**Kick-off: floor-mounted six-axis industrial robot arm**

Our customers weld, tend machines and handle parts in three shifts. They need an arm for medium loads that runs from the drive cabinet we already sell. We plan 1,000 arms a year.

**Work**
- Payload 16 kg, with its centre of gravity up to 80 mm ahead of the tool flange and 50 mm off its axis.
- Reach 1.55 m from the base axis to the wrist centre.
- Speeds, each axis moved alone: 150°/s for axes 1 to 3, 360°/s for axes 4 and 5, 450°/s for axis 6.
- The base turns a full circle. The forearm rolls ±180°, the wrist bends ±100° and the tool turns ±360°.
- Repeatability 0.1 mm.
- The wrist, and 400 mm of forearm behind it, must enter a round opening of 220 mm.

**Surroundings**
- Workshop with spatter, coolant mist and dust: IP54, 5 to 45 °C.
- The arm works behind a fence. If it overruns at full speed, it must stop without damage to its structure.
- With the drives dead, a person at the base must be able to release any one brake alone.

**Fits to**
- Three M16 studs, standing 74 mm out of the plinth: one 240 mm ahead of axis 1, two 210 mm behind it and 260 mm to either side.
- Tools to ISO 9409-1-50-4-M6.
- The cabinet's two floor leads: a 32-pole power plug of size 16 B and a 12-pole M20 x 1 signal plug. The cabinet supplies motor power up to 400 V, 24 V DC and a serial line.

**Limits**
- Customers set the arm down with a 500 kg hoist.
- Works cost below €15,000 without the cabinet.
- Play in the drives must be adjustable on site without opening a housing.

Processes and suppliers are open.

## Design

**What the loads ask for**

The payload weighs 160 N. I budget 58 kg for everything beyond the elbow (31 kg of housing and motors, 27 kg of forearm and wrist) and 50 kg for the lower arm. These masses are estimates until parts are weighed.

**1. Keep the elbow's torque out of the shoulder**

- Links: 705 from shoulder to elbow, then 135 up and 755 forward to the wrist centre. The shoulder stands 100 ahead of axis 1. With the elbow opened 60° from square, the wrist centre is 1,450 from the shoulder, so reach is 1,550.
- Elbow moment: 160 N x 0.92 m = 147 Nm, plus 27 kg at about 0.5 m = 132 Nm, together about 280 Nm.
- Shoulder moment with the lower arm level: 74 kg x 9.81 x 0.705 = 512 Nm, plus the lower arm's 123 Nm, together about 635 Nm.
- A drive in the elbow would pass its 280 Nm on to axis 2 and add a 9.7 kg motor there (67 Nm). That makes about 980 Nm, more than the 870 Nm that the chosen drive gives continuously.
- So motor 3 sits at the shoulder and turns a 220 crank. A rod of 705 between centres works an equal 220 lever on the upper arm. The parallelogram takes the elbow's moment straight to the frame.
- The price is rod force. At 65° from square the lever is 220 x cos 65° = 93, so the 2,170 Nm peak puts 23 kN in the rod. With its 22 bow that is about 220 MPa pulling and 270 pushing, hence ductile iron. Its grade must yield above that (500-7: 320 MPa), and its fatigue is still to be worked out.

**2. One gear train, used three times**

- Bought hollow precision reducers would be compact, but I expect three of them to be the dearest items in the arm. With the cost aim in mind I leave them out.
- Plain ground spur gears take their place, and the same gearing on axes 1 to 3 makes 3,000 trains a year, though axis 1 has an output wheel of its own: 12 to 156 teeth, then 12 to 108, ratio 117.
- An 8 Nm motor gives 8 x 117 x 0.93 = 870 Nm rated, and 20 Nm gives about 2,170 Nm peak. 3,100 rpm / 117 is 159°/s.
- Axis 1 carries no weight moment. With about 130 kgm² at full stretch, the peak torque reaches 150°/s in 0.16 s, rotor inertia apart.
- Each output wheel is forged in one piece with its 44 bore shaft and runs in two 90 x 125 taper bearings. On axis 1 they stand back to back, 118 between centres of pressure. The stretched arm's 1.0 kNm loads each with about 8.5 kN.
- Eight M12 at 65 kN hold the wheel to its link: 8 x 65 kN x 0.15 x 0.032 m = 2,500 Nm, above the 2,170 Nm peak. This holds for degreased faces only. Oiled ones give about 1,700 Nm; four dowels bear up to 2,100 Nm more.

**3. Set the play with the case shut**

The intermediate shaft runs in two bushes whose seats are 0.15 off centre. Their slotted stubs come out through the case, so a fitter turns both until the output stage has 0.01 of play, then locks two nuts. Fixed bushes would need the 150 between centres held to about 0.014 in every casting, as 0.01 / (2 x tan 20°) = 0.014.

**4. A slim wrist, with its motors behind the elbow**

- Two wrist motors weigh 7 kg, nearly half the payload, and each is 188 long. Laid across the wrist, one measures 238 with its nose and plugs, too long for the 220 opening.
- So all three sit behind the elbow. Two concentric shafts run through the tube to lapped bevel pairs in the fork.
- No cable enters the tube, so none limits the roll.

| Axis | Needs at rest | Rated | Ratio | Speed available |
|---|---|---|---|---|
| 4 | 30 Nm | 75 Nm | 52 | 381°/s |
| 5 | 160 N x 0.172 m + 2.4 = 30 Nm | 35 Nm | 38 | 525°/s |
| 6 | 160 N x 0.05 m = 8 Nm | 18 Nm | 31 | 637°/s |

The bevels, not the motors, limit axes 5 and 6, so the drives' current is capped there.

**5. A full turn that still has a stop**

- A fixed pin and the lug that meets it take up about 43 mm at 198 radius, which costs 12° of the circle. The pin therefore tilts to either side, and a rubber boot rights it.
- Rated torque loads it with 870 / 0.198 = 4.4 kN. Over the 70 above its plate that is about 295 MPa in the Ø22 pin. In a crash the pin is meant to bend and spare the casting. Whether it absorbs axis 1's 0.5 x 130 x 2.62² = 446 J, and what base and lug then bear, must be worked out.
- Axes 2 and 3 run onto polyurethane up to about 2° beyond their travel. An overrun brings an estimated 270 J on axis 2 and 120 J on axis 3. The lower arm's wall is 7 in general and about 15 behind the blocks and the buffer.

**6. Eight cables through the turning base**

- They rise through a 37 bore sleeve in the hollow wheel. A loose turn of about 1.3 m under the base takes up axis 1's twist.
- The arm's two cables pass beside the rod, held by a bent guard, and climb inside the lower arm.
- The connector plate comes 150 out with everything plugged in.
- Six buttons on the box each open one brake through the brake board, from a 24 V supply that no stop switches off.

**Making it at 1,000 a year**

- Base, gear pan, shoulder covers: grey iron, sand-cast, for stiffness and quiet gear cases.
- Frame, lower arm, crank, rod, tube, tilt housing: ductile iron, sand-cast. The frame uses printed sand cores, which allow its three gear rooms in one piece.
- Arm housing, wrist fork, connector box: A356, sand-cast, as the first two ride on the arm.
- Motor caps, gear cover, rear box and lid, wrist covers: A356, gravity die-cast. They are open shells that leave a metal die, and the caps alone make 3,000 a year.
- Gears: 16MnCr5, hobbed with stock, case-hardened, ground on seats and flanks.
- Plates and shims: laser-cut. Flat gaskets: die-cut. Buffer and boot: moulded.
- Case halves locate on one dowel in a hole and one in a slot, so the distance between the two needs no tight tolerance.
- Bought: motors with brake and resolver, bearings, seals, bevel sets, buffer blocks, connectors.

**Assembly**

1. Press the intermediate shafts' bearing cones on at the bench. Mesh axis 1's intermediate shaft with its wheel, put both into the frame from below and close the pan.
2. Lower this unit on the base. Screw the wheel down through shim and clamp ring. Fit motor 1, then the connector box with its boards.
3. Put crank, support bearing and spring plate into the lower arm, and lower it between the shoulders.
4. Push each shoulder train in from outside. Close the covers, set preload and play, fit the motors.
5. Build the upper arm on a bench, hang it on the elbow, pin the rod, then fit the rear box.
6. Build the wrist and screw it to the tube with four M8.
7. Lay in the harness. Fill with oil, grease axis 1's upper bearings, calibrate on the sync marks.

**Check against the brief**

- Payload: met at rest on every axis. Axis 5 is tightest, 30 of 35 Nm.
- Three-shift life: not shown. On axes 1 to 3 the last pinions' flanks see about 1,160 MPa at rated torque and 1,830 at peak; case-hardened steel endures about 1,500. Gears and bearings need a life sum for a real duty cycle before release.
- Reach: met, 1,550.
- Speeds, each axis alone: met. With axes 4, 5 and 6 all at full speed in the worst senses, motor 6 would need 3,900 rpm and has 3,300, so the controller must slow them. Axes 2 and 3 likewise share motor 3's speed.
- Ranges: met, ±180° at the base, then ±200°, ±120° and ±400°.
- Repeatability: missed when points are approached from both sides. Play of 0.01 at the 135 radius of axis 1's wheel is 0.11 at full reach, more than the whole tolerance. With the wrist bent, axis 4 adds 0.03 / 65 x 165 = 0.08. Axis 5 adds about 0.1 where no weight holds its gears to one side. The controller must end every move of axes 1 and 4 to 6 from the same side, which costs some cycle time; what the arm then repeats to is to be tested before release.
- Opening of 220: met. The wrist covers need about 185; 400 behind the fork, the front of the arm housing needs about 207.
- IP54 and temperature: to be tested.
- Overrun: to be tested, after the sum for axis 1. The axis 1 pin is sacrificed.
- Brake release: met, one button a brake, as long as 24 V reaches the power plug. Axes 2 and 3 can then drop, so the arm must be slung first; a warning plate isn't in the model yet.
- Studs, tool flange, cabinet leads: met. Washer and nut end 68 above the plinth, on studs of 74.
- Hoist limit of 500 kg: met. I estimate about 410 kg, which leaves 90 kg for oil, harness and lifting gear.
- Play adjustable on site: met on axes 1 to 3, at the bushes' stubs. Missed on axes 4 to 6, whose last stages are fixed or set by shims inside. Adjusters reached from outside would need movable gear seats in arm housing and wrist, with more parts and seals: before release the buyer must say whether they are wanted at that price, or whether axes 5 and 6 may be set with the wrist open and axis 4, whose gears stand at fixed centres, may go without. The model doesn't yet have these adjusters.
- Cost: not costed. Castings, gears and bought parts must be priced before release. The shared gear train, plain gears, cast structure and laser-cut plates serve it.

design.py (build123d, millimetres) builds the pieces and their assembly, and ends with product, the parts list, where each made piece names the folder of its shop programs. Its other words: bodies: what moves as one, the first standing still; joins: how the copies of a body hold; joints: a tree, each at 0 in the pose drawn; loops: pins that close a linkage; couples: gears, screws, belts and cables; followers: pushed along until they touch; cables: drawn only; order: each copy with the way it comes from, and how far; show: about six seconds of the product at work; stands: false if it is held, hung or bolted down; mounted: what a wall, door or bench holds; pushed: stays until it is moved on; bends: pressed aside as the other moves; yearly: how many are made in a year; spec: the ratings, loads, sizes and flows of such a product; drives: what moves each axis; tools: tool points with their payload; tolerances: datums, sizes and fits that matter, by piece. Part 1 of 5:

FILE: design.py
"""Six-axis floor robot with a parallel rod: 1.55 m reach, 16 kg payload."""
import math
from collections import defaultdict, namedtuple
from contextlib import contextmanager
from functools import cache

from build123d import *


# ---------------------------------------------------------------- axes and pose
SHOULDER_AHEAD, SHOULDER_HIGH = 100, 615
LOWER_ARM, ELBOW_OFFSET, FOREARM, FLANGE_REACH, CRANK = 705, 135, 755, 85, 220
LEAN, DROOP, TILT = 39, 3, 14  # lower arm leans back, tube points down, flange points further down

# ---------------------------------------------------------------- fits and standards
PRESS, SLIP, LEAD = 0.04, 0.03, 0.5  # interference of shrink fits; play of pilots; lead-in chamfers
DOWEL_SLOT = 1  # the second dowel of a pair stands in a slot that is so much longer than wide
PITCH = {3: 0.5, 4: 0.7, 5: 0.8, 6: 1, 8: 1.25, 10: 1.5, 12: 1.75, 16: 2}
CLEAR = {3: 3.4, 4: 4.5, 5: 5.5, 6: 6.6, 8: 9, 10: 11, 12: 13, 16: 18.5}
HEAD = {3: (5.5, 2.5), 4: (7, 3), 5: (8.5, 4), 6: (10, 5), 8: (13, 6), 10: (16, 8), 12: (18, 10), 16: (24, 14)}  # ISO 4762: head, key
Gear = namedtuple("Gear", "module teeth shift")
Taper = namedtuple("Taper", "first last")
Key = namedtuple("Key", "width length depth")  # DIN 6885 A, square
BACKLASH, OUTPUT_BACKLASH = 0.015, 0.005  # each spur wheel's teeth are so much thinner; in the output stage of axes 1 to 3, and on the lapped bevels, so much
# The spur gears are hobbed with stock on their flanks, which are ground to this play after hardening, true to the seats.
MOTOR_PLAY = 0.3  # round a motor's pilot; the motor is slid into mesh before its screws are tightened
SHIM = 0.5  # the middle of a set from 0.2 to 0.8; the fitter picks the one that gives a bearing pair its preload
CORD, CORD_GROOVE = 1.5, (2, 1.15)  # O-rings round the motors' pilots, squeezed by 23%; their groove, wide and deep
DRAFT = 1.2  # degrees, on the long walls of lower arm, wrist fork and connector box
GASKET, GASKET_SET = 1, 0.8  # flat rubber under the covers of the electrics, free and screwed down
# Screws are of grade 12.9 and have thread locker, which also seals them. The metal seams round oil, and under rear box, gland plate, button plate and blanking plate, have flange sealant.


def grip(d):
    """Interference of a bearing ring; a gear's hub has twice as much."""
    return 0.01 if d < 20 else 0.015 if d < 40 else 0.025 if d < 80 else 0.035


class Ring(namedtuple("Ring", "bore outside width")):
    journal = property(lambda ring: ring.bore + grip(ring.bore))
    seat = property(lambda ring: ring.outside - grip(ring.outside))
    alloy_seat = property(lambda ring: round(ring.outside * (1 - 0.0008), 3))  # in aluminium, where it stays tight to 100 C
    light_seat = property(lambda ring: ring.outside - 0.01)  # J7: a retainer's screws push the outer ring along, to set the preload
    free_seat = property(lambda ring: ring.outside + 0.01)  # the outer ring slides
    hub = property(lambda ring: ring.bore - grip(ring.bore))  # the bore of a gear that is shrunk onto the same journal


# ---------------------------------------------------------------- main gear train, alike on axes 1, 2 and 3
# Its z runs along the axis from the robot's middle plane outward, its x toward the motor.
OUT_WHEEL, MID_PINION = Gear(2.5, 108, -0.4), Gear(2.5, 12, 0.4)
MID_WHEEL, MAIN_PINION = Gear(1.25, 156, -0.4), Gear(1.25, 12, 0.4)
MID_X = OUT_WHEEL.module * (OUT_WHEEL.teeth + MID_PINION.teeth) / 2
MOTOR_X = MID_X + MID_WHEEL.module * (MID_WHEEL.teeth + MAIN_PINION.teeth) / 2
MAIN_BEARING, MID_BEARING, MAIN_SEAL = Ring(90, 125, 23), Ring(20, 42, 15), Ring(90, 110, 12)
SHAFT_END, HUB_FACE, SEAL_FACE, SEAL_Z, CASE_WALL = 88, 94, 97, 101, 112
INNER_SEAT, SEAM, OUTER_SEAT, MOTOR_FACE, COVER_TOP = 138, 178, 204, 221, 247
OUT_RIM, MID_RIM, MID_SEAT, ROOM_FLOOR = (140, 180), (183, 200), 203, 136
SHAFT_TOP = OUTER_SEAT + MAIN_BEARING.width
SHAFT_TIP, SHAFT_RECESS, OUTER_SEAL = 238, 83, 240  # a second seal on the shaft's collar keeps its bore and its bolts dry
SHAFT_PILOT, SEAL_TRACK, SEAL_CONE = 85, 89.8, 7  # the bearings pass over the tracks without touching; the lips ride up cones as in DIN 3760
SHAFT_BORE, SHAFT_BOLT_R, SHAFT_BOLTS, SHAFT_BOLT_THREAD = 44, 32, 8, 24  # M12 at 65 kN each: 1,700 Nm by friction, even when oiled
SHAFT_DOWEL_R, SHAFT_DOWELS = 35, 4  # these clock the wheel to its link, and bear 2,100 Nm more
SHAFT_DOWEL_ZONE = 0.02  # true position of their holes to the pilot; they are tight in the link and slide in the wheel
MAIN_SHANK = 12
# The intermediate pinion's teeth run on into the wheel's hub as a spline. At the peak's 241 Nm the shaft has 112 MPa of bending and 72 of torsion at its root circle, the flanks 56.
SPLINE, SPLINE_TIGHT, SPLINE_PILOT = Ring(28, 33, 14), 0.02, 25  # the hub's bore and the teeth's tops; it is shrunk on, and centred by the ground pilot
# The intermediate shaft's two bushes are turned alike from outside, with the case shut, until the output stage has 0.01 of play; a nut on each one's stub then locks it.
BUSH, BUSH_PLAY, BUSH_FLOOR, ECCENTRIC = Ring(33, 55, 20), 0.01, 3.5, 0.15  # its bearing swells it by the play, to a wringing fit
BUSH_NUT, NUT_SEAT, STUB_HOLE, STUB_SLOT, NUT_FACE = Ring(20, 32, 6), 5.5, 22, (16, 4, 2.5), 33  # KM 4, which bears so far behind the bush
BUSH_CORD, BUSH_GROOVE, BUSH_CAP = Ring(52, 56, 2), (1.2, 2.7), Ring(38, 42, 7)  # its O-ring is squeezed by 25%; the groove's start and width
NUT_SEATS = INNER_SEAT - BUSH.width - NUT_SEAT, MID_SEAT + BUSH.width + NUT_SEAT
MID_BOSSES, CAPPED_BOSS, GREASE_GAP = (NUT_SEATS[0] - 1.5, NUT_SEATS[1] + 1.5), NUT_SEATS[1] + BUSH_CAP.width + 0.5, 0.5
RETAINER, RETAINER_SEAT, RETAINER_T, RETAINER_BOLT_R = Ring(96, 152, 16), 232, 6, 70  # it presses the outer bearing in, as far as the shim under its flange allows
DISC_T, DISC_PILOT = 4, 162
SWING_SEATS, SWING_LIP, SWING_SEAL, SWING_SEAL_Z = (134, 208), 113, Ring(100, 125, 12), (97, 247)  # axis 1 has its bearings back to back: their centres of pressure are 118 apart
SWING_BOLT_SEAT, SWING_BOLT_THREAD = 234, 27
CASE_R, CASE_BOLT_R, ROOM_R, DISC_R, DRUM_R = 163, 149, 140, 85, 170
CASE_TAIL = [(MID_X, 0, 124), (MOTOR_X, 0, 84)]
COVER_SEAT, PAN_SEAT, PAN_LID = 200, 133, 163
TRAIN_1_Z, TRAIN_1_TURN, TRAIN_RAKE = 80, -33, 24  # axis 1: height and bearing of its motor; shoulders: rake of theirs
DECK, LID_Z, LID_T, LID_R, LID_BOLT_R, SLEEVE = 214, 249, 4, 78, 70, Ring(37, 42, 179)
SLEEVE_HEAD = 48  # where it is pressed into the lid
GRIP_Z, GRIP_HIGH = -42, 16  # the insert that grips the cables lies so far under the lid
OIL_FILLER, DRAIN_Z, DRAIN_SEAT = (180, 60), 118, 149  # axis 1; the drain leaves the pan's trough sideways
# Axis 1 holds 2.5 litres of oil, up to the middle of its intermediate wheel; the air above takes up its swelling, so that the lip seals bear the pressure.
# Its two upper bearings run in grease, each fed by a nipple: the main one over a sealing washer, the small one over its wheel's hub.
GREASE_RING, NIPPLE_R, NIPPLE_Z, NIPPLE_THREAD = Ring(95, 124.8, 0.4), 82, 231.5, 5.5
EYE, EYE_R, EYE_HOLE = (150, 114), 38, 44
CRANK_ROOM = 10  # both gear cases stand so far to the left
LEDGE_Z, BOWL_R, SCALLOP = 350, 186, 38  # crank and rod pass over the ledge
LEG_ROWS = [(114, 122, 10, 140), (117, 152, -16, 160), (157, 164, 20, 160), (163, 146, 84, 128)]  # y, radius at the top, front and rear at the foot
GUARD_AT, GUARD_HIGH, GUARD_WIDE, GUARD_FOOT, GUARD_T, GUARD_BOLTS = (136, 76, 298), 135, 58, 40, 3, [(-26, 15), (-26, -15)]
AXIS_2_TRAVEL, AXIS_3_TRAVEL, OVERRUN = (-110, 100), (-65, 60), 2  # from upright and from square; the buffers meet so much further on
# The two stops of axis 2, and the one that the lever of axis 3 meets, are polyurethane blocks on steel plates; they lie beside the rod, y to the right of the middle.
# Run into at full speed, axis 2 brings 270 J and axis 3 brings 120 J; a block then gives by a third, at 13 MPa
Stop = namedtuple("Stop", "long wide high y")
SHOULDER_STOP, LEVER_STOP, BLOCK_PLATE, BLOCK_BOLTS = Stop(80, 40, 45, 58), Stop(80, 30, 30, 51), 5, [(-22, 0), (22, 0)]
BLOCK_THREAD = 14  # the depth of their screws' threads
BLOCK_Z, BRACKET, ANVIL = (102, 155, 511), (18, 45), 15  # the blocks' places along the lower arm; the frame's brackets at tip and root; the arm's wall there
MARK = (3, 1)  # sync marks, across and deep
CLAMP, CLAMP_HIGH, CLAMP_PITCH, CLAMP_CABLES = (30, 36, 30), 69, 20, 13.5  # DIN 3015-3, group 1D, with its threaded plate

# ---------------------------------------------------------------- motors
Motor = namedtuple("Motor", "side length flange pilot bolt_square bolt nose nose_d shank rear_r")
MAIN_MOTOR = Motor(106, 153, 16, 95, 81.3, 8, 18, 24, MAIN_SHANK, 44)
WRIST_MOTOR = Motor(74, 188, 10, 50, 56.6, 5, 22, 14, 8, 29)
CAP_OUTLINE = [(0, 0, 58), (76, -34, 22), (76, 34, 22)]
TRAY, CAP_HIGH, CAP_SEAT, CAP_SOCKETS, CAP_GLANDS = 6, 32, 24, [(56, 13), (39, -13)], [(76, -22), (76, 22)]
CAP_NOSE_BOLTS, CAP_GASKET, CAP_GASKET_SET = [(86, -44), (86, 44)], 2, 1.6  # two screws draw the tray's nose up to the cap, from below
TRAY_OPENING, TRAY_CORD = 66, 71  # an O-ring round the opening seals the tray on the motor
POWER_GLAND = {1: 1, 2: 1, 3: 0}  # by axis; the signal cable takes the other
Block = namedtuple("Block", "size low high")
MOTOR_SOCKET, WRIST_JUNCTION = Block((15, 24), 8, 20), Block((30, 24), 26, 45)

# ---------------------------------------------------------------- base
FLOOR_HOLES, STUD_HIGH = [(-240, 0), (210, -260), (210, 260)], 74  # three M16 studs stand so far out of the plinth
PLINTH = 20  # the plinth is left out, and the studs reach so far down to the floor; all other heights count from its face
FOOT_HIGH, SKIRT_R, SKIRT_HIGH, NECK_R, BASE_WALL = 48, 241, 116, 148, 12
BASE_TOP, BASE_REAR, BASE_FRONT = TRAIN_1_Z + HUB_FACE, 262, -275
BOX_REAR, BOX_HALF, BOX_LOW, BOX_KNEE, BOX_TOP, BOX_SLOPE, BOX_WALL, BOX_EDGE = 446, 218, 8, 30, 195, 25, 7, 8
BOX_BOLTS = [(y, z) for y in (-140, 140) for z in (72, 142)]
DUCT = (160, 72, 70)  # cable way from box to base: wide, high, height of its middle
ENTRY, ENTRY_CUT, ENTRY_BOLTS, ENTRY_PITCH = (147, 58, 17), (112, 36), (130, 32), 21  # split cable entry for a 24-pole cut-out
# Each cable from the connector plate: diameter, its place on the power socket or its plug on the board, lane and row in the entry, bearing in the sleeve
RISERS = {"power 1": (9, -27, 0, -1, -42), "power 2": (9, 9, 0, 1, 142), "power 3": (9, -9, 1, -1, -169), "arm power": (12, 27, 1, 1, None),
          "signal 1": (7, 1, -2, -1, -86), "signal 2": (7, 2, -2, 1, 98), "signal 3": (7, 3, -1, 1, -125), "arm signal": (10, 4, -1, -1, 10)}
RISER_R, TWIST_LOOP, TWIST_PITCH = 12, (150, 46), 14  # in the sleeve; radius and height of the loop under the base, which spreads axis 1's twist over 1.3 m
SERVICE_DEPTH, SERVICE_REACH, SERVICE_SPREAD, SERVICE_BEND = 54, {1: 170, -1: 195}, 3.5, 32  # the spread counts in diameters; the cables lie in loops in the box, so that the plate comes 150 out with all plugged in
EARTH_AT, EARTH_WASHER = (-10, 150), Ring(5.3, 10, 0.6)  # its teeth bite through the paint
PANEL, PANEL_T, PANEL_RIM = (408, 160), 4, 18
PANEL_THREAD = 14  # the tap runs right through the box's sloping wall
PANEL_BOLTS = [(x, y) for x in (-195, -65, 65, 195) for y in (-71, 71)]
POWER_AT, POWER_CUT, POWER_BOLTS = (10, 0), (35, 82), (32, 103)  # Han 16 B bulkhead housing
POWER_DEPTH, SIGNAL_DEPTH = 16, 12  # the sockets reach so far behind the plate's face
SIGNAL_AT, BOARD_AT, BOARD, BOARD_BOLTS, STANDOFF = (110, 0), (-108, 0), (130, 100), (120, 90), 12
BUTTONS_AT, BUTTON_PLATE, BUTTON_BOLTS, BUTTON_STEP = (314, 110), (60, 112), (48, 100), (18, 26)
STOP_X, STOP_PAD, STOP_PIVOT, STOP_TOP, STOP_D, STOP_BOLT, STOP_PLATE_T = -198, 136, 98, 220, 22, 48, 5
PIVOT_PIN, PIVOT_HOLE_DEPTH = Ring(5, 8, 36), 45  # ISO 8752; its hole runs through, so that it can be driven out
BUTTON_PLATE_T, BUTTON_GUARD_T, BUTTON_WINDOW, BOARD_T, SWING_MARK = 3, 8, (42, 21), 1.6, 120
BRAKE_BOARD_AT, BRAKE_BOARD, BRAKE_BOARD_BOLTS = (152, -20), (56, 76), (46, 66)
BATTERY_AT, BATTERY, BATTERY_LUGS = (-80, 140), (70, 64, 36), [(-43, 0), (43, 0)]  # two lithium D cells
BLANK_AT, BLANK, BLANK_T, BLANK_WINDOW = (122, 38), (116, 40), 2, (84, 16)  # over the cut-out for the user's own connectors
BLANK_BOLTS = [(x, y) for x in (-50, 0, 50) for y in (-14, 14)]

# ---------------------------------------------------------------- lower arm, crank and rod: z along the arm, x to the rear
ARM_ROWS = [(0, -122, 40, 77), (140, -122, 40, 77), (400, -110, 38, 76), (470, -105, 37, 76), (505, -99, 36, 73),
            (550, -83, 34, 63), (600, -61, 34, 60), (640, -48, 36, 60), (700, -40, 38, 60)]  # z, front, rear, half width
ARM_WALL, ARM_CORNER, CHEEK_R, CHEEK_IN, CHEEK_OUT, HEAD_R, HEAD_HALF = 7, 12, 119, 58, 79, 44, 62
ARCH_FRONT, ARCH_REAR, SLOT_Z = 72, 138, 618
SUPPORT_BEARING, SPRING_R, SPRING_BOLT_R, SPRING_T = Ring(110, 140, 16), 108, 98, 0.8
SPRING_SET = 0.5  # the bearing stands so far proud, and bends the spring plate: 620 N, 260 MPa
BUFFER_BOLT, BUFFER_Z, BUFFER_OUT, BUFFER_BACK, BUFFER_EAR = (-90, 486), (490, 541), -125, (-106.5, -92), 87
BUFFER_FALL = (-96, BUFFER_Z[1] + 64, 90)  # its top falls away to the left in this arc
PAD, PAD_Z, PAD_BOLTS, PAD_SEAT = (70, 46, 8), 470, [(-26, 0), (-8, 0)], 38  # both screws lie beside the rod
BUFFER_SPACER, PAD_SPACER = Ring(8.4, 12, 6), Ring(5.3, 8, 7)  # steel, 1 shorter than the rubber is thick
ROD_Y, ROD_BOW, ROD_EYE_R, ROD_BEARING, PIN_BOSS, PIN_NOSE = 18, -22, 36, Ring(25, 52, 23), 60, 6.5
BoreClip = namedtuple("BoreClip", "bore groove width thick inside")  # DIN 472
ROD_CLIP, PINION_CLIP = BoreClip(52, 55, 2.15, 2, 43.5), BoreClip(28, 29.4, 1.3, 1.2, 23)
ARM_CLAMPS, CLAMP_SEAT = [(37, 40, 235), (31, -20, 552)], 25  # the screws of the cables' two clamps in the rear wall, and the clamps' bosses inside
CRANK_MID, CRANK_HALF = -35, 17
ELBOW_BEARING, SMALL_SEAL, ELBOW_PILOT = Ring(30, 55, 17), Ring(35, 47, 7), 28
EAR_IN, EAR_OUT, ELBOW_SEAL_Y, ELBOW_SEAT, ELBOW_END, ELBOW_HALF, ELBOW_R, ELBOW_CAP = 66, 86, 70, 80, 108, 130, 42, 66

# ---------------------------------------------------------------- upper arm: z forward along the tube from above the elbow, x left, y up
WHEEL_4, PINION_4 = Gear(1.25, 104, -0.4), Gear(1.25, 12, 0.4)
MID_WHEEL_4, WHEEL_5, WHEEL_6, WRIST_PINION = Gear(1, 72, -0.4), Gear(1, 120, -0.4), Gear(1, 66, -0.4), Gear(1, 12, 0.4)
LOW_MOTOR_ANGLE = 35  # the two lower motors stand so far below the tube's middle
TUBE_BEARING, TUBE_SEAL, MID_4_BEARING = Ring(70, 100, 16), Ring(80, 100, 10), Ring(12, 28, 8)
OUTER_BEARING, INNER_BEARING, OUTER_SHAFT_SEAL, INNER_SHAFT_SEAL = Ring(25, 37, 7), Ring(12, 21, 5), Ring(26, 34, 4), Ring(13, 19, 3)
FLOAT = 0.3  # end play of the two long shafts, whose outer rings slide
BARREL_R, CHAMBER_R, GEAR_SEAM, BULKHEAD, HOUSING_FRONT = 77, 105, 45, 88, 262
FRONT_SEAT, TUBE_END, TUBE_FLANGE, TUBE_NECK_R, TUBE_ROOT_R, TUBE_WALL = 232, 605, 584, 44, 58, 6
TUBE_FILLET = 3  # where the journal meets the collar, which is solid
RIM_4, RIM_5, RIM_6, MID_4_SEAT, WHEEL_4_BOLT_R, ROLL_PILOT = (66, 84), (50, 60), (30, 40), 24, 28.5, 44
OUTER_SHAFT, INNER_SHAFT, OUTER_SEATS, HUB_5, HUB_6 = (44, 617), (24, 629), (77, 588), 48, 28
Clip = namedtuple("Clip", "shaft groove width thick outside")  # DIN 471
SMALL_CLIP, LARGE_CLIP = Clip(12, 11.5, 1.1, 1, 15.7), Clip(25, 23.9, 1.3, 1.2, 29.9)
GEAR_COVER_BOLTS = [(-20, 91), (34, 87), (76, 54), (93, 12), (90, -40), (0, -78.5), (-100, -42), (-108.5, 28.5), (-68, 68)]
GEAR_COVER_DOWELS, GEAR_COVER_SEAT, GEAR_COVER_SCALLOP = [(58, 74), (-45, -76)], 22, 17
SIDE_PLATE, SIDE_PLATE_T, SIDE_PLATE_AT, SIDE_PLATE_BOLTS, SIDE_PAD = (68, 92), 4, (130, 0), (50, 72), 99
LEVER_OUT, LEVER_R = 126, (36, 44)  # the rod's lever: its outer face, its radii at pin and elbow
EAR_BACK, EAR_TOP, THROAT_R = GEAR_SEAM + 1.5, -87, 14  # the ears leave room for the gear cover, with a round throat at their roots
EAR_BRIDGE, EAR_FILLET, PAD_FILLET = [(52, -78, 8), (102, -74, 18)], 8, 16  # a rib under the gear chamber ties the ears; the lever's pad runs out in a radius
BARREL_LUG = [(176, -60, 20), (216, -84, 16), (236, -60, 16)]  # forward, up, radius
USER_THREADS, USER_BOSS, USER_BOSS_HIGH = [(182, 36), (182, -36)], (244, 0), 88  # for the user's equipment
REAR_BOX, REAR_FLOOR, REAR_LID, REAR_GLANDS, JUNCTIONS = 70, 8, 12, [(86, -136), (86, -104)], [(76, 16), (-48, 14)]  # power, signals
REAR_OUTLINE = [(72, -146, 16), (100, -146, 16), (36, -4, 82), (0, 10, 78), (-42, -26, 62), (24, -114, -30)]
REAR_LID_BOLTS = [(67, -151), (108, -86), (82, 53), (-22, 76), (-94, -12), (-4, -76)]
GLAND_PLATE, GLAND_PLATE_AT, GLAND_PLATE_T, GLAND_PLATE_BOLTS = (42, 76), (86, -114), 5, [(x, y) for x in (72, 100) for y in (-120, -84)]
SMALL_KEY = Key(4, 10, 2.5)
LONG_SOCKET, LONG_NECK, PINION_HOLE = Ring(WRIST_MOTOR.nose_d, 21, 18), Ring(0, 10.2, 11), 24  # axis 5's pinion, and the pinions' way through the gear cover

# ---------------------------------------------------------------- wrist: the same directions, from the wrist centre
CENTRE_GEAR, SIDE_GEAR = Gear(1, 52, 0), Gear(1, 28, 0)
BEVEL_WHEEL, BEVEL_PINION, BEVEL_FACE = Gear(1.25, 77, -0.3), Gear(1.25, 11, 0.3), 11
FLANGE_BEVEL, CROSS_BEVEL, FLANGE_FACE = Gear(2, 21, -0.2), Gear(2, 14, 0.2), 8.4  # 530 MPa at the roots at the peak torque
SIDE_X = CENTRE_GEAR.module * (CENTRE_GEAR.teeth + SIDE_GEAR.teeth) / 2
WRIST_REAR, WRIST_SECTION, WRIST_BOLTS, WRIST_DOWEL = TUBE_END - FOREARM, (120, 100, 18), (90, 80), 40
WRIST_SPLAY = 9  # the wrist's screws lean outward, so that a straight driver passes the tube
FORK_IN, FORK_OUT, FORK_STEP, FORK_BRIDGE, FORK_ROOM, WRIST_HALF = 28.5, 55, -89, -66, 51, 68
Cheek = namedtuple("Cheek", "r tail bolt_r bolt scallop")
CHEEKS = {1: Cheek(71, 42, 62.5, 5, 20), -1: Cheek(60, 38, 55.5, 4, 16)}  # left and right arm of the fork
WRIST_COVER_SEAT, WRIST_PLUG, WRIST_PLUG_SEAT = 59, (-72, 0), 62.5
TILT_R, TILT_HALF, TILT_NOSE, NOSE_ROOM = 60, 27.5, 70, 44.5
TILT_BEARING, CROSS_BEARING, SIDE_BEARING, NOSE_BEARING = Ring(50, 65, 7), Ring(12, 28, 8), Ring(12, 28, 8), Ring(30, 47, 9)
TILT_SEAL, TILT_SEAL_AT = Ring(50, 58, 4), 29
TILT_TRACK, TILT_CONE = 49.85, (46.4, 3)  # the hardened track passes through the bearing without touching; the lip rides up a cone as in DIN 3760
TILT_SEAT, CROSS_SEAT, TRUNNION_END, TRUNNION_PILOT, TRUNNION_BOLT_R = 34, 36, 49, 31, 19.5
CARTRIDGE, CARTRIDGE_D, SIDE_GEAR_Z = (-125, -100, -64), (32, 25), (-147, -126)  # body and nose
CARTRIDGE_FLANGE, CARTRIDGE_BOLTS, CARTRIDGE_EAR = 4, [(0, -21), (0, 21)], 5.5  # two screws hold its flange down on a shim, which sets the mesh
NEEDLE_BEARING, SIDE_SEATS, SIDE_SPACER = Ring(15, 21, 12), (-122, -106), Ring(12, 17, 4)
NOSE_SEATS, NOSE_SCREW, DOG, NOSE_GROOVE = (30, 52), 45.5, (5.5, 4), 43.4  # two screws with dog points, ISO 4028, lock the flange's bearings in
FLANGE_SHIM = Ring(25, 35, SHIM)  # DIN 988; it sets the play of the last bevels
FLANGE_D, FLANGE_T, FLANGE_PILOT, FLANGE_BOLT_R = 63, 10, 31.5, 25  # ISO 9409-1-50-4-M6
FLANGE_BOLTS, FLANGE_DOWEL_ANGLE = 4, 90  # the dowel stands midway between two threads


def polar(r, angle):
    return r * math.cos(math.radians(angle)), r * math.sin(math.radians(angle))


def circle_of(r, count, start=0):
    return [polar(r, start + 360 * k / count) for k in range(count)]


def corners(size, at=(0, 0)):
    return [(at[0] + i * size[0] / 2, at[1] + j * size[1] / 2) for i, j in ((1, 1), (-1, 1), (-1, -1), (1, -1))]


def shifted(spots, at):
    return [(at[0] + x, at[1] + y) for x, y in spots]


def centres(a, b):
    return a.module * (a.teeth + b.teeth) / 2


def tip(gear):
    return gear.module * (gear.teeth + 2 + 2 * gear.shift)


RIM_BOLTS = [polar(CASE_BOLT_R, 180 + 36 * k) for k in range(-3, 4)]
TAIL_BOLTS = [(126, 122), (126, -122), (218, 92), (218, -92), (325, 0)]
SHAFT_DOWEL_SPOTS = circle_of(SHAFT_DOWEL_R, SHAFT_DOWELS, 180 / SHAFT_BOLTS)
CAP_BOLTS = circle_of(MAIN_MOTOR.rear_r, 4)[1:]
CASE_DOWELS = [polar(CASE_BOLT_R + 1, a) for a in (97, -97)]
MOTOR_4_R, MID_4_R = centres(WHEEL_5, WRIST_PINION), centres(WHEEL_4, PINION_4)
MID_4_ANGLE = math.degrees(math.acos((MOTOR_4_R**2 + MID_4_R**2 - centres(MID_WHEEL_4, WRIST_PINION) ** 2) / (2 * MOTOR_4_R * MID_4_R)))
WRIST_MOTORS = {4: polar(MOTOR_4_R, 180 + LOW_MOTOR_ANGLE), 5: polar(MOTOR_4_R, -LOW_MOTOR_ANGLE), 6: (0, centres(WHEEL_6, WRIST_PINION))}
MID_4 = polar(MID_4_R, 180 + LOW_MOTOR_ANGLE - MID_4_ANGLE)
CHAMBER = [(82, -68, 16), (-2, 2, CHAMBER_R), (*MID_4, 52), (-82, -68, 16)]
PLUG_SEAT, COVER_PLUGS, COVER_LUG = 237, circle_of(98, 3, 60), polar(112, -98)

# ---------------------------------------------------------------- outlines and plain solids


def belt(circles, grow=0):
    """The face that a taut belt makes round circles (x, y, r), taken anticlockwise; a negative r bends it inward."""
    rings = [(Vector(x, y), r + grow) for x, y, r in circles]
    if len(rings) == 1:
        return Face(Wire.make_circle(rings[0][1], Plane(rings[0][0])))
    runs, edges = [], []
    for (a, ra), (b, rb) in zip(rings, rings[1:] + rings[:1]):
        runs.append(math.atan2((b - a).Y, (b - a).X) - math.acos((ra - rb) / (b - a).length))
    on = lambda k, t: rings[k % len(rings)][0] + Vector(math.cos(t), math.sin(t)) * rings[k % len(rings)][1]
    for k, (start, end) in enumerate(zip(runs[-1:] + runs, runs)):
        sweep = (end - start) % math.tau - math.tau * (rings[k][1] < 0)
        edges += [Edge.make_three_point_arc(on(k, start), on(k, start + sweep / 2), on(k, end)), Edge.make_line(on(k, end), on(k + 1, end))]
    return Face(Wire(edges))


def oblong(size, r, at=(0, 0)):
    return [(x, y, r) for x, y in corners((size[0] - 2 * r, size[1] - 2 * r), at)]


def teardrop(head, tail):
    """Circles in a row along x, as a belt takes them."""
    return [(0, 0, head), *tail, *tail[-2::-1]]


def slab(circles, start, end, draft=0, edge=0, grow=0, on=Plane.XY):
    """A belt's outline from height start to end, narrowing by draft, its far edge rounded."""
    shrink = abs(end - start) * math.tan(math.radians(draft))
    if len(circles) == 1:
        x, y, r = circles[0]
        solid = Pos(x, y) * spun([(0, start), (r + grow, start), (r + grow - shrink, end), (0, end)])
    elif draft:
        solid = Solid.make_loft([Pos(0, 0, z) * belt(circles, g).outer_wire() for z, g in ((start, grow), (end, grow - shrink))], True)
    else:
        solid = Solid.extrude(Pos(0, 0, start) * belt(circles, grow), (0, 0, end - start))
    if edge:
        solid = solid.fillet(edge, solid.edges().group_by(Axis.Z)[-1 if end > start else 0])
    return on.location * solid


def lofted(rows, on=Plane.XY, count=8):
    """A flowing solid from the first belt (z, circles) to the last."""
    wires, n = [], len(rows) - 1
    for t in (k / count for k in range(count + 1)):
        mix = lambda values: sum(math.comb(n, i) * t**i * (1 - t) ** (n - i) * v for i, v in enumerate(values))
        circles = [[mix(values) for values in zip(*same)] for same in zip(*(circles for _, circles in rows))]
        wires.append(Pos(0, 0, mix(z for z, _ in rows)) * belt(circles).outer_wire())
    return on.location * Solid.make_loft(wires)


def section(points):
    """A face in XY through (x, y) or (x, y, corner radius)."""
    face = Face(Wire.make_polygon([p[:2] for p in points]))
    for p in points:
        if len(p) > 2:
            face = face.fillet_2d(p[2], [face.vertices().sort_by_distance((p[0], p[1], 0))[0]])
    return face


def spun(points):
    """A solid of revolution about z through (r, z) or (r, z, corner radius)."""
    return Solid.revolve(Plane.XZ.location * section(points), 360, Axis.Z)


def looking(way, at, x=None):
    """The plane through a point whose normal is way."""
    way = Vector(way)
    return Plane(at, x or ((0, 1, 0) if abs(way.X) > 0.9 else (1, 0, 0)), way)


def above(z):
    return Plane.XY.offset(z)


def below(z):
    """The plane at height z seen from underneath; spots on it are given by flipped()."""
    return looking((0, 0, -1), (0, 0, z))


def flipped(spots):
    return [(x, -y, *rest) for x, y, *rest in spots]


def local(plane, points):
    """Points of the piece, as spots on a plane."""
    return [(v.X, v.Y) for v in (plane.to_local_coords(Vector(p)) for p in points)]


def moved(place, plane):
    return Plane(place * plane.location)


# ---------------------------------------------------------------- machined features; each is noted in CUTS for the piece's programs
CUTS = []


def sunk(plane, spots, outline, **cut):
    CUTS.append(dict(cut, plane=plane, spots=list(spots)))
    tool = spun([(0, outline[0][1]), *outline] + [(0, outline[-1][1])] * bool(outline[-1][0]))
    add([plane.location * Pos(x, y) * tool for x, y in spots], mode=Mode.SUBTRACT)


def drill_point(d, depth, angle=140):
    return [(d / 2, -depth), (0, -depth - d / 2 * math.tan(math.radians(90 - angle / 2)))]


def drilled(plane, spots, d, depth, head=None):
    """Plain holes below the plane; head: diameter and height of a counterbore above it."""
    mouth = [(head[0] / 2, head[1]), (head[0] / 2, 0), (d / 2, 0)] if head else [(d / 2, 1)]
    sunk(plane, spots, mouth + drill_point(d, depth), kind="drill", d=d, depth=depth, head=head)


def tapped(plane, spots, d, depth, pitch=None, head=None, drill=None):
    """Threads of that depth, their core holes 2.5 pitches deeper."""
    p = pitch or PITCH[d]
    core, drill = round(d - p + 0.01, 1), drill or depth + 2.5 * p
    mouth = [(head[0] / 2, head[1]), (head[0] / 2, 0), (d / 2, 0)] if head else [(d / 2, 1)]
    sunk(plane, spots, mouth + [(d / 2, -depth), (core / 2, -depth)] + drill_point(core, drill), kind="tap", d=d, depth=depth, pitch=p, core=core, drill=drill, head=head)


def reamed(plane, spots, d, depth):
    """Dowel holes H7."""
    core = round(d - 0.2, 1)
    sunk(plane, spots, [(d / 2, 1), (d / 2, -depth), (core / 2, -depth)] + drill_point(core, depth + 1.5), kind="ream", d=d, depth=depth, core=core)


def hole_and_slot(plane, spots, d, depth):
    """For a pair of dowels: a reamed hole locates on the first, and a slot that points at it only clocks on the second."""
    hole, slot = map(Vector, spots)
    run = (slot - hole).normalized() * DOWEL_SLOT / 2
    reamed(plane, spots[:1], d, depth)
    pocket(plane, [(end.X, end.Y, (d + SLIP) / 2) for end in (slot - run, slot + run)], depth, name="dowel slot")


def marked(casting, near, way):
    """A sync mark, drilled square where the line through near meets the skin. Each axis is at its zero when its two marks stand side by side."""
    at, out = min(casting.find_intersection_points(Axis(near, way)), key=lambda hit: (hit[0] - Vector(near)).length)
    sunk(Plane(at, z_dir=out), [(0, 0)], [(MARK[0] / 2, 1), *drill_point(*MARK, 118)], kind="mark", d=MARK[0], depth=MARK[1])


def bored(plane, steps, spots=((0, 0),), over=1):
    """Stepped bores (diameter, depth); a third entry "fit" makes the step a seat, with a lead-in."""
    outline, top = [], 0
    for d, depth, *seat in steps:
        r = d / 2 + LEAD * bool(seat)
        outline += [(r, over)] * (not top) + [(r, -top)] * bool(top or seat) + [(d / 2, -top - LEAD)] * bool(seat) + [(d / 2, -depth)]
        top = depth
    sunk(plane, spots, outline, kind="bore", steps=steps, over=over)


def spigot(plane, d, depth, clear):
    """A round seat left standing: all between it and the diameter clear is cut away."""
    CUTS.append(dict(kind="spigot", plane=plane, spots=[(0, 0)], d=d, depth=depth, clear=clear))
    add(plane.location * spun([(d / 2 - LEAD - 1, 1), (clear / 2, 1), (clear / 2, -depth), (d / 2, -depth), (d / 2, -LEAD)]), mode=Mode.SUBTRACT)


def pocket(plane, circles, depth, **cut):
    CUTS.append(dict(cut, kind="pocket", plane=plane, spots=[(0, 0)], circles=circles, depth=depth))
    add(slab(circles, 1, -depth, on=plane), mode=Mode.SUBTRACT)


def motor_seat(motor):
    """The O-ring's groove and the pilot's seat, as steps of a bore."""
    return [(motor.pilot + 2 * CORD_GROOVE[0], CORD_GROOVE[1]), (motor.pilot + MOTOR_PLAY, 4, "fit")]


def oil_hole(plane, spots, depth, clear):
    """M10 x 1 into the oil, under a spot face that is cleared so high."""
    tapped(plane, spots, 10, depth, 1, (16, clear))


def keyseat(d, key, z):
    run = (key.length - key.width) / 2
    pocket(looking((1, 0, 0), (d / 2, 0, z), (0, 0, 1)), [(-run, 0, key.width / 2), (run, 0, key.width / 2)], key.depth)


def grooved(d, start, width, inside=False, radius=0):
    """A turned groove, d across at its floor, whose corners may be round."""
    CUTS.append(dict(kind="groove", d=d, span=(start, start + width), inside=inside, radius=radius))
    mouth, corner = d / 2 + (-4 if inside else 4), [radius] * bool(radius)
    add(spun([(d / 2, start, *corner), (mouth, start), (mouth, start + width), (d / 2, start + width, *corner)]), mode=Mode.SUBTRACT)


def keyway(d, key, start, end):
    reach = d / 2 + key.width - key.depth + 0.3
    CUTS.append(dict(kind="keyway", width=key.width, reach=reach, span=(start, end)))
    add(Solid.make_box(reach, key.width, end - start, Plane((0, -key.width / 2, start))), mode=Mode.SUBTRACT)


def stepped(start, steps, side, lead):
    """The (r, z) line of steps (diameter, end), its outside corners chamfered; side: 1 a shaft, -1 a bore."""
    points = []
    sizes = [d if isinstance(d, Taper) else (tip(d) if isinstance(d, Gear) else d,) * 2 for d, _ in steps]
    for k, ((first, last), (size, end)) in enumerate(zip(sizes, steps)):
        before = side * (first - sizes[k - 1][1]) / 2 if k else 9
        after = side * (last - sizes[k + 1][0]) / 2 if k + 1 < len(steps) else 9
        cut = lambda rise: lead if first and rise > lead + 0.2 and end - start > 3 * lead and size == first else 0
        points += [(first / 2 - side * cut(before), start)] * bool(cut(before)) + [(first / 2, start + cut(before)), (last / 2, end - cut(after))] + [(last / 2 - side * cut(after), end)] * bool(cut(after))
        start = end
    return list(dict.fromkeys(points))


def turned(start, outside, inside=(), lead=LEAD):
    """A turned body along z from start: steps (diameter, taper or gear, end) outside and inside; an inside diameter of 0 is solid."""
    out, end = stepped(start, outside, 1, lead), outside[-1][1]
    bore = [(r, z) for r, z in stepped(start, inside, -1, lead)] if inside else [(0, start), (0, end)]
    CUTS.append(dict(kind="turn", outside=out, inside=bore))
    add(spun([(0, start), *out, (0, end)]))
    if inside:
        hollow = [(r, z) for r, z in bore if r]
        add(spun([(0, hollow[0][1]), *hollow, (0, hollow[-1][1])]), mode=Mode.SUBTRACT)


def half_tooth(gear, teeth, r, play):
    """Half the angle of an involute tooth at radius r."""
    angle, pitch_r = math.radians(20), gear.module * teeth / 2
    involute = lambda t: math.tan(t) - t
    thick = gear.module * (math.pi / 2 + 2 * gear.shift * math.tan(angle)) - play
    return thick / (2 * pitch_r) + involute(angle) - involute(math.acos(min(1, pitch_r * math.cos(angle) / r)))


def toothed(gear, root, top, play, z=0):
    """The outline of involute teeth between two radii; a tooth stands on +x."""
    base, arcs = gear.module * gear.teeth / 2 * math.cos(math.radians(20)), 3 if gear.teeth < 20 else 1
    foot = max(root, base)
    low, high = (math.sqrt(r**2 - base**2) for r in (foot, top))
    flank = [(r, half_tooth(gear, gear.teeth, r, play)) for r in (math.hypot(base, low + (high - low) * k / (2 * arcs)) for k in range(2 * arcs + 1))]
    at = lambda r, t: Vector(r * math.cos(t), r * math.sin(t), z)
    curved = lambda points: [Edge.make_three_point_arc(*points[k:k + 3]) for k in range(0, len(points) - 1, 2)]
    step, edges = math.tau / gear.teeth, []
    for k in range(gear.teeth):
        rise, fall = [at(r, k * step - t) for r, t in flank], [at(r, k * step + t) for r, t in flank[::-1]]
        floor = [at(root, k * step + flank[0][1]), at(root, (k + 1) * step - flank[0][1])] * (root < foot)
        gap = [fall[-1], *floor, at(foot, (k + 1) * step - flank[0][1])]
        edges += curved([*rise, at(top, k * step), *fall]) + [Edge.make_line(a, b) for a, b in zip(gap, gap[1:])]
    return Wire(edges)


def hobbed(gear, start, end, play=BACKLASH):
    """Cuts the gaps of a spur gear."""
    CUTS.append(dict(kind="hob", gear=gear, span=(start, end), play=play))
    top, root = tip(gear) / 2 + 0.05 * (gear.teeth < 20), tip(gear) / 2 - 2.25 * gear.module
    teeth = toothed(gear, root, top, play, start)
    ring = lambda outside, inside: Solid.extrude(Face(outside, [inside]), (0, 0, end - start))
    circle = lambda r: Wire.make_circle(r, above(start))
    if gear.teeth < 20:  # a pinion's gaps run out through its collar
        add(ring(circle(top + 2), teeth), mode=Mode.SUBTRACT)
    else:
        add(ring(circle(top + 2), circle(root - 0.5)), mode=Mode.SUBTRACT)
        add(ring(teeth, circle(root - 0.5)))


def splined(gear, bore, d, play, start, end):
    """Broaches a bore for the teeth of a pinion that are turned down to d."""
    outline = toothed(gear, bore / 2 - 0.5, d / 2 + 0.3, play, start)
    CUTS.append(dict(kind="spline", outline=outline, span=(start, end)))
    add(Solid.extrude(Face(outline), (0, 0, end - start)), mode=Mode.SUBTRACT)


def bevel_rim(gear, mate, face, back):
    """A straight bevel gear on a mate at right angles: its apex at the origin, its back at z = back, a tooth on +x."""
    cone, m = math.atan2(gear.teeth, mate.teeth), gear.module
    length, teeth = m * math.hypot(gear.teeth, mate.teeth) / 2, gear.teeth / math.cos(cone)
    along, out = Vector(math.sin(cone), 0, math.cos(cone)), Vector(math.cos(cone), 0, -math.sin(cone))
    pitch_r, toe, root = m * teeth / 2, 1 - face / length, m * (gear.shift - 1.25)
    flank = [(h, (pitch_r + h) * half_tooth(gear, teeth, pitch_r + h, OUTPUT_BACKLASH)) for h in (root, m * (gear.shift - 0.5), m * (gear.shift + 0.25), m * (gear.shift + 0.95))]
    heel = [along * length + out * h + Vector(0, s * w, 0) for s, row in ((1, flank), (-1, flank[::-1])) for h, w in row]
    rows = [[p.rotate(Axis.Z, 360 * k / gear.teeth) for p in heel[::-1]] for k in range(gear.teeth)]
    outline, roots = [p for row in rows for p in row], [p for row in rows for p in (row[0], row[-1])]
    small, behind = lambda points: [p * toe for p in points], lambda points: [Vector(p.X, p.Y, back) for p in points]
    pairs = lambda points: [[a, b] for a, b in zip(points, points[1:] + points[:1])]
    faces = [*rows, *map(small, rows), small(roots), behind(roots), *(two + small(two)[::-1] for two in pairs(outline)), *(two + behind(two)[::-1] for two in pairs(roots))]
    return Solid(Shell([Face(Wire.make_polygon(points)) for points in faces]))


# ---------------------------------------------------------------- base
SLOPE = looking((math.cos(math.radians(BOX_SLOPE)), 0, math.sin(math.radians(BOX_SLOPE))),
                (BOX_REAR - (BOX_TOP - BOX_KNEE) / 2 * math.tan(math.radians(BOX_SLOPE)), 0, (BOX_TOP + BOX_KNEE) / 2), (0, 1, 0))
BASE_BACK = looking((1, 0, 0), (BASE_REAR, 0, 0))
STOP_OUTLINE = oblong((50, 124), 12, (STOP_X, 0))
PANEL_WINDOW = oblong((PANEL[0] - 2 * PANEL_RIM, PANEL[1] - 2 * PANEL_RIM), 12)
BOX_BACK, BOX_BACK_WALL = looking((-1, 0, 0), (BASE_REAR, 0, 0)), 1.4 * BOX_WALL
BUTTONS = [(i * BUTTON_STEP[0] / 2, j * BUTTON_STEP[1]) for i in (-1, 1) for j in (-1, 0, 1)]

@cache
def base_casting():
    (rear_x, rear_y), w = FLOOR_HOLES[2], BASE_WALL
    with BuildPart() as casting:
        add(spun([(0, 0), (SKIRT_R, 0), (SKIRT_R - 5, SKIRT_HIGH, 12), (NECK_R + 3, 138, 26), (NECK_R, BASE_TOP), (0, BASE_TOP)]))  # skirt, cone and neck
        add(slab([(0, 0, SKIRT_R - 1.5), (rear_x + 12, -rear_y, 44), (rear_x + 12, rear_y, 44)], 0, FOOT_HIGH, 2.5, 8))  # rear feet
        add(slab([(BASE_FRONT + 14, -30, 14), (-190, -100, 14), (-190, 100, 14), (BASE_FRONT + 14, 30, 14)], 0, FOOT_HIGH, 2, 6))  # front foot
        add(slab([(BASE_REAR + 10, 196, 30), (110, 140, 30), (110, -140, 30), (BASE_REAR + 10, -196, 30)], 0, BASE_TOP - 4, 3, 20))  # rear block
        split(bisect_by=BASE_BACK, keep=Keep.BOTTOM)
        add(slab(STOP_OUTLINE, 90, STOP_PAD, 2, grow=2))
        with BuildPart(mode=Mode.SUBTRACT):  # hollow underside with hub and ribs
            add(spun([(0, -1), (SKIRT_R - w - 2, -1), (SKIRT_R - w - 6, SKIRT_HIGH - 10, 10), (NECK_R - 10, 129, 20), (NECK_R - 14, 158, 8), (0, 158)]))
            add(slab(oblong((104, 316), 20, (BASE_REAR - 68, 0)), -1, BASE_TOP - 4 - w, 2, 10))
            add(slab([(0, 0, 56)], 160, 134, 6, 5), mode=Mode.SUBTRACT)
            add(slab(oblong((70, 124), 16, (STOP_X - 8, 0)), 150, 74, 3, 6), mode=Mode.SUBTRACT)
            add(slab([(*FLOOR_HOLES[0], 44)], 100, -2, 2), mode=Mode.SUBTRACT)
            add([Rot(0, 0, a) * slab([(46, 0, 7), (260, 0, 7)], 165, 96, 1.5) for a in (50, 95, 140, -50, -95, -140)], mode=Mode.SUBTRACT)
        add(slab([(*FLOOR_HOLES[0], 26)], STOP_PAD + 1, FOOT_HIGH + 1, 1.5, 2), mode=Mode.SUBTRACT)  # scallop for the front bolt
    return casting.part


def drive_face(plane, *deeper, thread=SHAFT_BOLT_THREAD):
    """Recess, threads and dowel holes that take an output wheel's shaft, in a hub's face."""
    floor = plane.offset(SHAFT_END - HUB_FACE)
    bored(plane, [(SHAFT_PILOT + SLIP, HUB_FACE - SHAFT_END, "fit"), *deeper])
    tapped(floor, circle_of(SHAFT_BOLT_R, SHAFT_BOLTS), 12, thread)
    reamed(floor, SHAFT_DOWEL_SPOTS, 8, 10)


def base_duct():
    return slab(oblong(DUCT[:2], 12, (0, DUCT[2])), 6, -26, on=BASE_BACK)


def make_base():
    with BuildPart() as base:
        add(base_casting())
        drive_face(above(BASE_TOP), (SHAFT_BORE, 42), thread=SWING_BOLT_THREAD)
        drilled(above(FOOT_HIGH - 1), FLOOR_HOLES, CLEAR[16], FOOT_HIGH, (42, 4))
        bored(below(0), [(35, 15, "fit")], flipped(FLOOR_HOLES[1:]))  # seats for the guide sleeves
        pocket(above(STOP_PAD), oblong((STOP_D + 1, 50), 9, (STOP_X, 0)), STOP_PAD - STOP_PIVOT + 16)
        tapped(above(STOP_PAD), [(STOP_X, s * STOP_BOLT) for s in (1, -1)], 8, 16)
        drilled(looking((-1, 0, 0), (STOP_X - 18, 0, STOP_PIVOT)), [(0, 0)], PIVOT_PIN.outside, PIVOT_HOLE_DEPTH)
        add(base_duct(), mode=Mode.SUBTRACT)
        tapped(BASE_BACK, BOX_BOLTS, 8, 27)
        marked(base_casting(), (*polar(NECK_R, SWING_MARK), BASE_TOP - 5), (*polar(1, SWING_MARK), 0))
    return base.part


def connector_box_body(w, r):
    """The box's outside, less a wall of w; its edges are rounded by r."""
    lean = math.tan(math.radians(BOX_SLOPE))
    rear = lambda z: BOX_REAR - (z - BOX_KNEE) * lean - 1.9 * w
    side = section([(BASE_REAR + 1.4 * w, BOX_LOW + w), (rear(BOX_KNEE), BOX_LOW + w), (rear(BOX_KNEE), BOX_KNEE), (rear(BOX_TOP - w), BOX_TOP - w), (BASE_REAR + 1.4 * w, BOX_TOP - w)])
    solid = Solid.extrude(Plane.XZ.offset(-BOX_HALF - 1).location * side, (0, -2 * BOX_HALF - 2, 0))
    for s in (1, -1):
        solid = solid.split(Plane((0, s * (BOX_HALF - w), BOX_LOW), z_dir=(0, s, math.tan(math.radians(DRAFT)))), Keep.BOTTOM)
    return solid.fillet(r, [e for e in solid.edges() if e.center().X > BASE_REAR + 20 and abs(e.center().Z - BOX_KNEE) > 1])


@cache
def connector_box_casting():
    with BuildPart() as casting:
        add(connector_box_body(0, BOX_EDGE))
        add(connector_box_body(BOX_WALL, BOX_EDGE / 2), mode=Mode.SUBTRACT)
        add(slab(PANEL_WINDOW, 1, -20, on=SLOPE), mode=Mode.SUBTRACT)
        add(slab(oblong(ENTRY_CUT, 4, (0, DUCT[2])), -1, 14, on=BASE_BACK), mode=Mode.SUBTRACT)
        add(slab(oblong(BUTTON_PLATE, 6, BUTTONS_AT), BOX_TOP - 2, BOX_TOP + 2))
        add(slab(oblong((34, 80), 6, BUTTONS_AT), BOX_TOP - 10, BOX_TOP + 4), mode=Mode.SUBTRACT)
    return casting.part


def make_connector_box():
    with BuildPart() as box:
        add(connector_box_casting())
        drilled(BOX_BACK, flipped(BOX_BOLTS), CLEAR[8], 11)
        tapped(BOX_BACK, flipped([*corners(ENTRY_BOLTS, (0, DUCT[2])), EARTH_AT, *shifted(BATTERY_LUGS, BATTERY_AT)]), 5, 11.5)
        tapped(SLOPE, PANEL_BOLTS, 5, PANEL_THREAD)
        tapped(above(BOX_TOP + 2), corners(BUTTON_BOLTS, BUTTONS_AT), 4, 10.5)
    return box.part


def make_connector_plate():
    with BuildPart() as plate:
        with BuildSketch():
            RectangleRounded(*PANEL, 8)
            with Locations(PANEL_BOLTS):
                Circle(CLEAR[5] / 2, mode=Mode.SUBTRACT)
            with Locations(POWER_AT):
                RectangleRounded(*POWER_CUT, 2, mode=Mode.SUBTRACT)
            with Locations(BLANK_AT):
                RectangleRounded(*BLANK_WINDOW, 2, mode=Mode.SUBTRACT)
        extrude(amount=PANEL_T)
        tapped(above(PANEL_T), corners(POWER_BOLTS, POWER_AT) + shifted(BLANK_BOLTS, BLANK_AT), 4, PANEL_T + 1.5)
        tapped(above(PANEL_T), corners(BOARD_BOLTS, BOARD_AT) + corners(BRAKE_BOARD_BOLTS, BRAKE_BOARD_AT), 3, PANEL_T + 1.5)
        tapped(above(PANEL_T), [SIGNAL_AT], 20, PANEL_T + 2.5, 1)
    return plate.part


def make_blanking_plate():
    with BuildPart() as plate:
        with BuildSketch():
            RectangleRounded(*BLANK, 4)
            with Locations(BLANK_BOLTS):
                Circle(CLEAR[4] / 2, mode=Mode.SUBTRACT)
        extrude(amount=BLANK_T)
    return plate.part


def gasket(outline, window, bolts, thick=GASKET):
    with BuildPart() as sheet:
        with BuildSketch():
            add(belt(outline))
            add(belt(window), mode=Mode.SUBTRACT)
            with Locations(bolts):
                Circle(CLEAR[5] / 2, mode=Mode.SUBTRACT)
        extrude(amount=thick)
    return sheet.part


def make_panel_gasket():
    return gasket(oblong(PANEL, 8), PANEL_WINDOW, PANEL_BOLTS)


def make_button_plate():
    with BuildPart() as plate:
        with BuildSketch():
            RectangleRounded(*BUTTON_PLATE, 6)
            with Locations(corners(BUTTON_BOLTS)):
                Circle(CLEAR[4] / 2, mode=Mode.SUBTRACT)
        extrude(amount=BUTTON_PLATE_T)
        tapped(above(BUTTON_PLATE_T), BUTTONS, 10, BUTTON_PLATE_T + 2.5, 1)
    return plate.part


def make_button_guard():
    """The buttons lie 2 below its face, in windows that only a finger enters."""
    with BuildPart() as guard:
        with BuildSketch():
            RectangleRounded(*BUTTON_PLATE, 6)
            with GridLocations(0, BUTTON_STEP[1], 1, 3):
                RectangleRounded(*BUTTON_WINDOW, 6, mode=Mode.SUBTRACT)
        extrude(amount=BUTTON_GUARD_T)
        drilled(above(BUTTON_GUARD_T), corners(BUTTON_BOLTS), CLEAR[4], BUTTON_GUARD_T + 1)
    return guard.part


def bare_board(size, bolts):
    with BuildPart() as board:
        with BuildSketch():
            Rectangle(*size)
            with Locations(corners(bolts)):
                Circle(1.6, mode=Mode.SUBTRACT)
        extrude(amount=BOARD_T)
    return board.part


def make_measurement_board():
    return bare_board(BOARD, BOARD_BOLTS)


def make_brake_board():
    return bare_board(BRAKE_BOARD, BRAKE_BOARD_BOLTS)


def make_stop_pin():
    """It tilts either way on a spring pin at its origin, so that axis 1 makes a full turn."""
    with BuildPart() as pin:
        turned(-12, [(STOP_D, STOP_TOP - STOP_PIVOT)], lead=2)
        drilled(looking((1, 0, 0), (STOP_D / 2, 0, 0)), [(0, 0)], PIVOT_PIN.outside + 0.5, STOP_D + 1)
    return pin.part


def make_stop_plate():
    with BuildPart() as plate:
        with BuildSketch():
            add(Pos(-STOP_X, 0) * belt(STOP_OUTLINE))
            RectangleRounded(STOP_D + 2, 50, 11, mode=Mode.SUBTRACT)
            with Locations([(0, s * STOP_BOLT) for s in (1, -1)]):
                Circle(CLEAR[8] / 2, mode=Mode.SUBTRACT)
        extrude(amount=STOP_PLATE_T)
    return plate.part


BOOT_STEPS, BOOT_WALL, BOOT_GRIP = [((46, 78), 12, 10), ((40, 62), 13, 22), ((34, 44), 14, 34)], 4, (26, 42)  # each step's size, corner and top; its neck


def boot_outside():
    return slab([(0, 0, STOP_D / 2 + 3.5)], 0, BOOT_GRIP[1], 2, 1.5).fuse(*[slab(oblong(size, r), 0, top, 3, 4) for size, r, top in BOOT_STEPS])


def make_stop_boot():
    """Stepped oblong rubber boot; it grips the stop pin and, standing on the plate, keeps it upright."""
    with BuildPart() as boot:
        add(boot_outside())
        add([slab(oblong(size, r), -1, min(top - BOOT_WALL, BOOT_GRIP[0]), 3, 1, -BOOT_WALL) for size, r, top in BOOT_STEPS], mode=Mode.SUBTRACT)
        add(slab([(0, 0, STOP_D / 2 - 0.6)], 0, BOOT_GRIP[1]), mode=Mode.SUBTRACT)
    return boot.part


# ---------------------------------------------------------------- frame and main gear cases
TRAIN_1 = Pos(0, 0, TRAIN_1_Z) * Rot(0, 0, TRAIN_1_TURN)
SHOULDER = Pos(-SHOULDER_AHEAD, 0, SHOULDER_HIGH)
CASES = (-SHOULDER_AHEAD, -CRANK_ROOM, SHOULDER_HIGH)
RAKE = (math.sin(math.radians(TRAIN_RAKE)), 0, -math.cos(math.radians(TRAIN_RAKE)))
TRAIN_2, TRAIN_3 = (looking((0, side, 0), CASES, RAKE).location for side in (1, -1))
OUTWARD = Plane(CASES, (1, 0, 0), (0, -1, 0))  # x rearward, y up, z to the left
GUARD = Pos(GUARD_AT) * Rot(0, 0, 90)
GEAR_ROOM = teardrop(ROOM_R, [(MID_X, 0, 102), (MOTOR_X, 0, 34)])
GUARD_OUTLINE = [(GUARD_WIDE / 2 - 20, -30, 20), (GUARD_WIDE / 2 - 20, 45, 20), (0, GUARD_HIGH - 14, 13), (20 - GUARD_WIDE / 2, 45, 20), (20 - GUARD_WIDE / 2, -30, 20)]
STOP_LUG = [(*polar(r, -TRAIN_1_TURN), 12) for r in (NECK_R, -STOP_X)]


BUSH_AT = MID_X, -ECCENTRIC
NIPPLE = looking((1, 0, 0), (NIPPLE_R, 0, TRAIN_1_Z + NIPPLE_Z))
DRAIN = looking((0, 1, 0), (0, DRAIN_SEAT, DRAIN_Z))
LID_BOLTS = circle_of(LID_BOLT_R, 3, 15 - TRAIN_1_TURN)  # clear of the brackets above them


def bush_seat(plane, depth, side):
    """The seat of an eccentric bush, with the hole for its stub; side: -1 on a plane seen from underneath."""
    bored(plane, [(BUSH.outside, depth, "fit"), (STUB_HOLE, depth + NUT_SEAT + 2)], [(BUSH_AT[0], side * BUSH_AT[1])])


def inner_bush_seat(train):
    bush_seat(moved(train, above(ROOM_FLOOR)), ROOM_FLOOR - INNER_SEAT + BUSH.width, 1)


def outer_seats(train):
    """The motor's side of a gear case: seats of the bush with its shim, and of the motor."""
    plane = moved(train, above(MOTOR_FACE))
    bush_seat(moved(train, below(MID_SEAT)), BUSH.width + SHIM, -1)
    bored(plane, [*motor_seat(MAIN_MOTOR), (50, MOTOR_FACE - MID_SEAT + 1)], [(MOTOR_X, 0)])
    tapped(plane, corners((MAIN_MOTOR.bolt_square,) * 2, (MOTOR_X, 0)), MAIN_MOTOR.bolt, 11)


def case_threads(plane):
    tapped(plane, RIM_BOLTS + TAIL_BOLTS, 8, 17)
    reamed(plane, CASE_DOWELS, 8, 11)


def inner_room():
    """Oil room on the link's side of a shoulder's seam, round its two bearing bosses."""
    room = slab(teardrop(ROOM_R + 2, [(MID_X, 0, 100), (MOTOR_X, 0, 50)]), SEAM + 1, CASE_WALL + 10, 0, 6)
    return room.cut(slab([(0, 0, 78), (MID_X, 0, 37)], CASE_WALL, ROOM_FLOOR, 3), slab([(0, 0, 73)], CASE_WALL, INNER_SEAT))


def block_seat(end, wall, z):
    """The seat of a block that the lower arm's front or rear wall meets at z, just beyond that end of its travel."""
    side = math.copysign(1, end)
    return moved(SHOULDER * Rot(0, end + side * OVERRUN, 0), looking((-side, 0, 0), (wall + side * (SHOULDER_STOP.high - 1), SHOULDER_STOP.y, z), (0, 0, side)))


BLOCK_SEATS = [block_seat(*stop) for stop in zip(AXIS_2_TRAVEL, ARM_ROWS[0][1:3], BLOCK_Z)]  # their y points to the right leg


def bracket(seat):
    """It stands out from the right leg, under a block, and leaves the screws of axis 1 their way in."""
    tip, root, length = 5 - SHOULDER_STOP.wide / 2, CASE_WALL - CRANK_ROOM - SHOULDER_STOP.y, SHOULDER_STOP.long + 2
    outline = section([(tip, 0), (tip, -BRACKET[0], 8), (root, -BRACKET[1]), (root + 16, -BRACKET[1]), (root + 16, 0)])
    return seat.location * Solid.extrude(Plane.YZ.offset(-length / 2).location * outline, (length, 0, 0))


@cache
def frame_casting():
    deck = TRAIN_1_Z + DECK
    bowl = spun([(DRUM_R - 28, deck - 10), (DRUM_R - 1, deck - 10), (BOWL_R - 2, 326, 80), (BOWL_R, LEDGE_Z - 3, 7), (BOWL_R - 28, LEDGE_Z + 5, 7), (BOWL_R - 22, 320, 30)])
    leg = lambda top, front, rear: [(0, 0, top), (front, -330, 22), (rear, -330, 22)]
    with BuildPart() as casting:
        add(TRAIN_1 * slab(teardrop(DRUM_R, CASE_TAIL), SEAM, DECK, 0, 8))
        add(TRAIN_1 * slab([(0, 0, LID_R + 5)], DECK - 1, LID_Z, 6))
        add(TRAIN_1 * slab([(MID_X, 0, 34)], DECK - 1, MID_BOSSES[1], 8))
        add(TRAIN_1 * slab([(MOTOR_X, 0, 71)], DECK - 1, MOTOR_FACE))
        add(TRAIN_1 * slab([(MID_X, 0, 24), (MOTOR_X, 0, 24)], DECK - 1, MOTOR_FACE - 1, 8))  # web between the two bosses
        add(GUARD * slab(oblong((28, 50), 8, (GUARD_BOLTS[0][0], 0)), deck - GUARD_AT[2] - 6, 0))
        add(bowl & Solid.make_box(130, 270, 200, Plane((-210, -135 - CRANK_ROOM, deck - 20))))  # front wall between the legs
        add([bracket(seat) for seat in BLOCK_SEATS])
        for side, train in ((1, TRAIN_2), (-1, TRAIN_3)):
            add(train * slab(teardrop(CASE_R, CASE_TAIL), SEAM, CASE_WALL, 8, 30))
            add(train * slab([(0, 0, 76)], CASE_WALL + 1, SEAL_FACE, 20, 3))
            add(train * slab([(MID_X, 0, 22)], CASE_WALL + 2, MID_BOSSES[0], 10))
            add(lofted([(-side * y, leg(*sizes)) for y, *sizes in LEG_ROWS], OUTWARD).split(above(deck - 12)))
            eye = slab([(*EYE, EYE_R), (20, 120, 38), (110, 30, 38)], -side * (SEAM - 2), -side * (SEAM - 18), on=OUTWARD)
            eye = eye.cut(slab([(*EYE, EYE_HOLE / 2)], -200, 200, on=OUTWARD)).solid()
            add(eye.fillet(5, eye.edges().filter_by(lambda e: e.bounding_box().size.Y < 1)))
            add(train * inner_room(), mode=Mode.SUBTRACT)
        add(TRAIN_1 * slab(GEAR_ROOM, SEAM - 1, MID_SEAT, 0, 3), mode=Mode.SUBTRACT)
    return casting.part
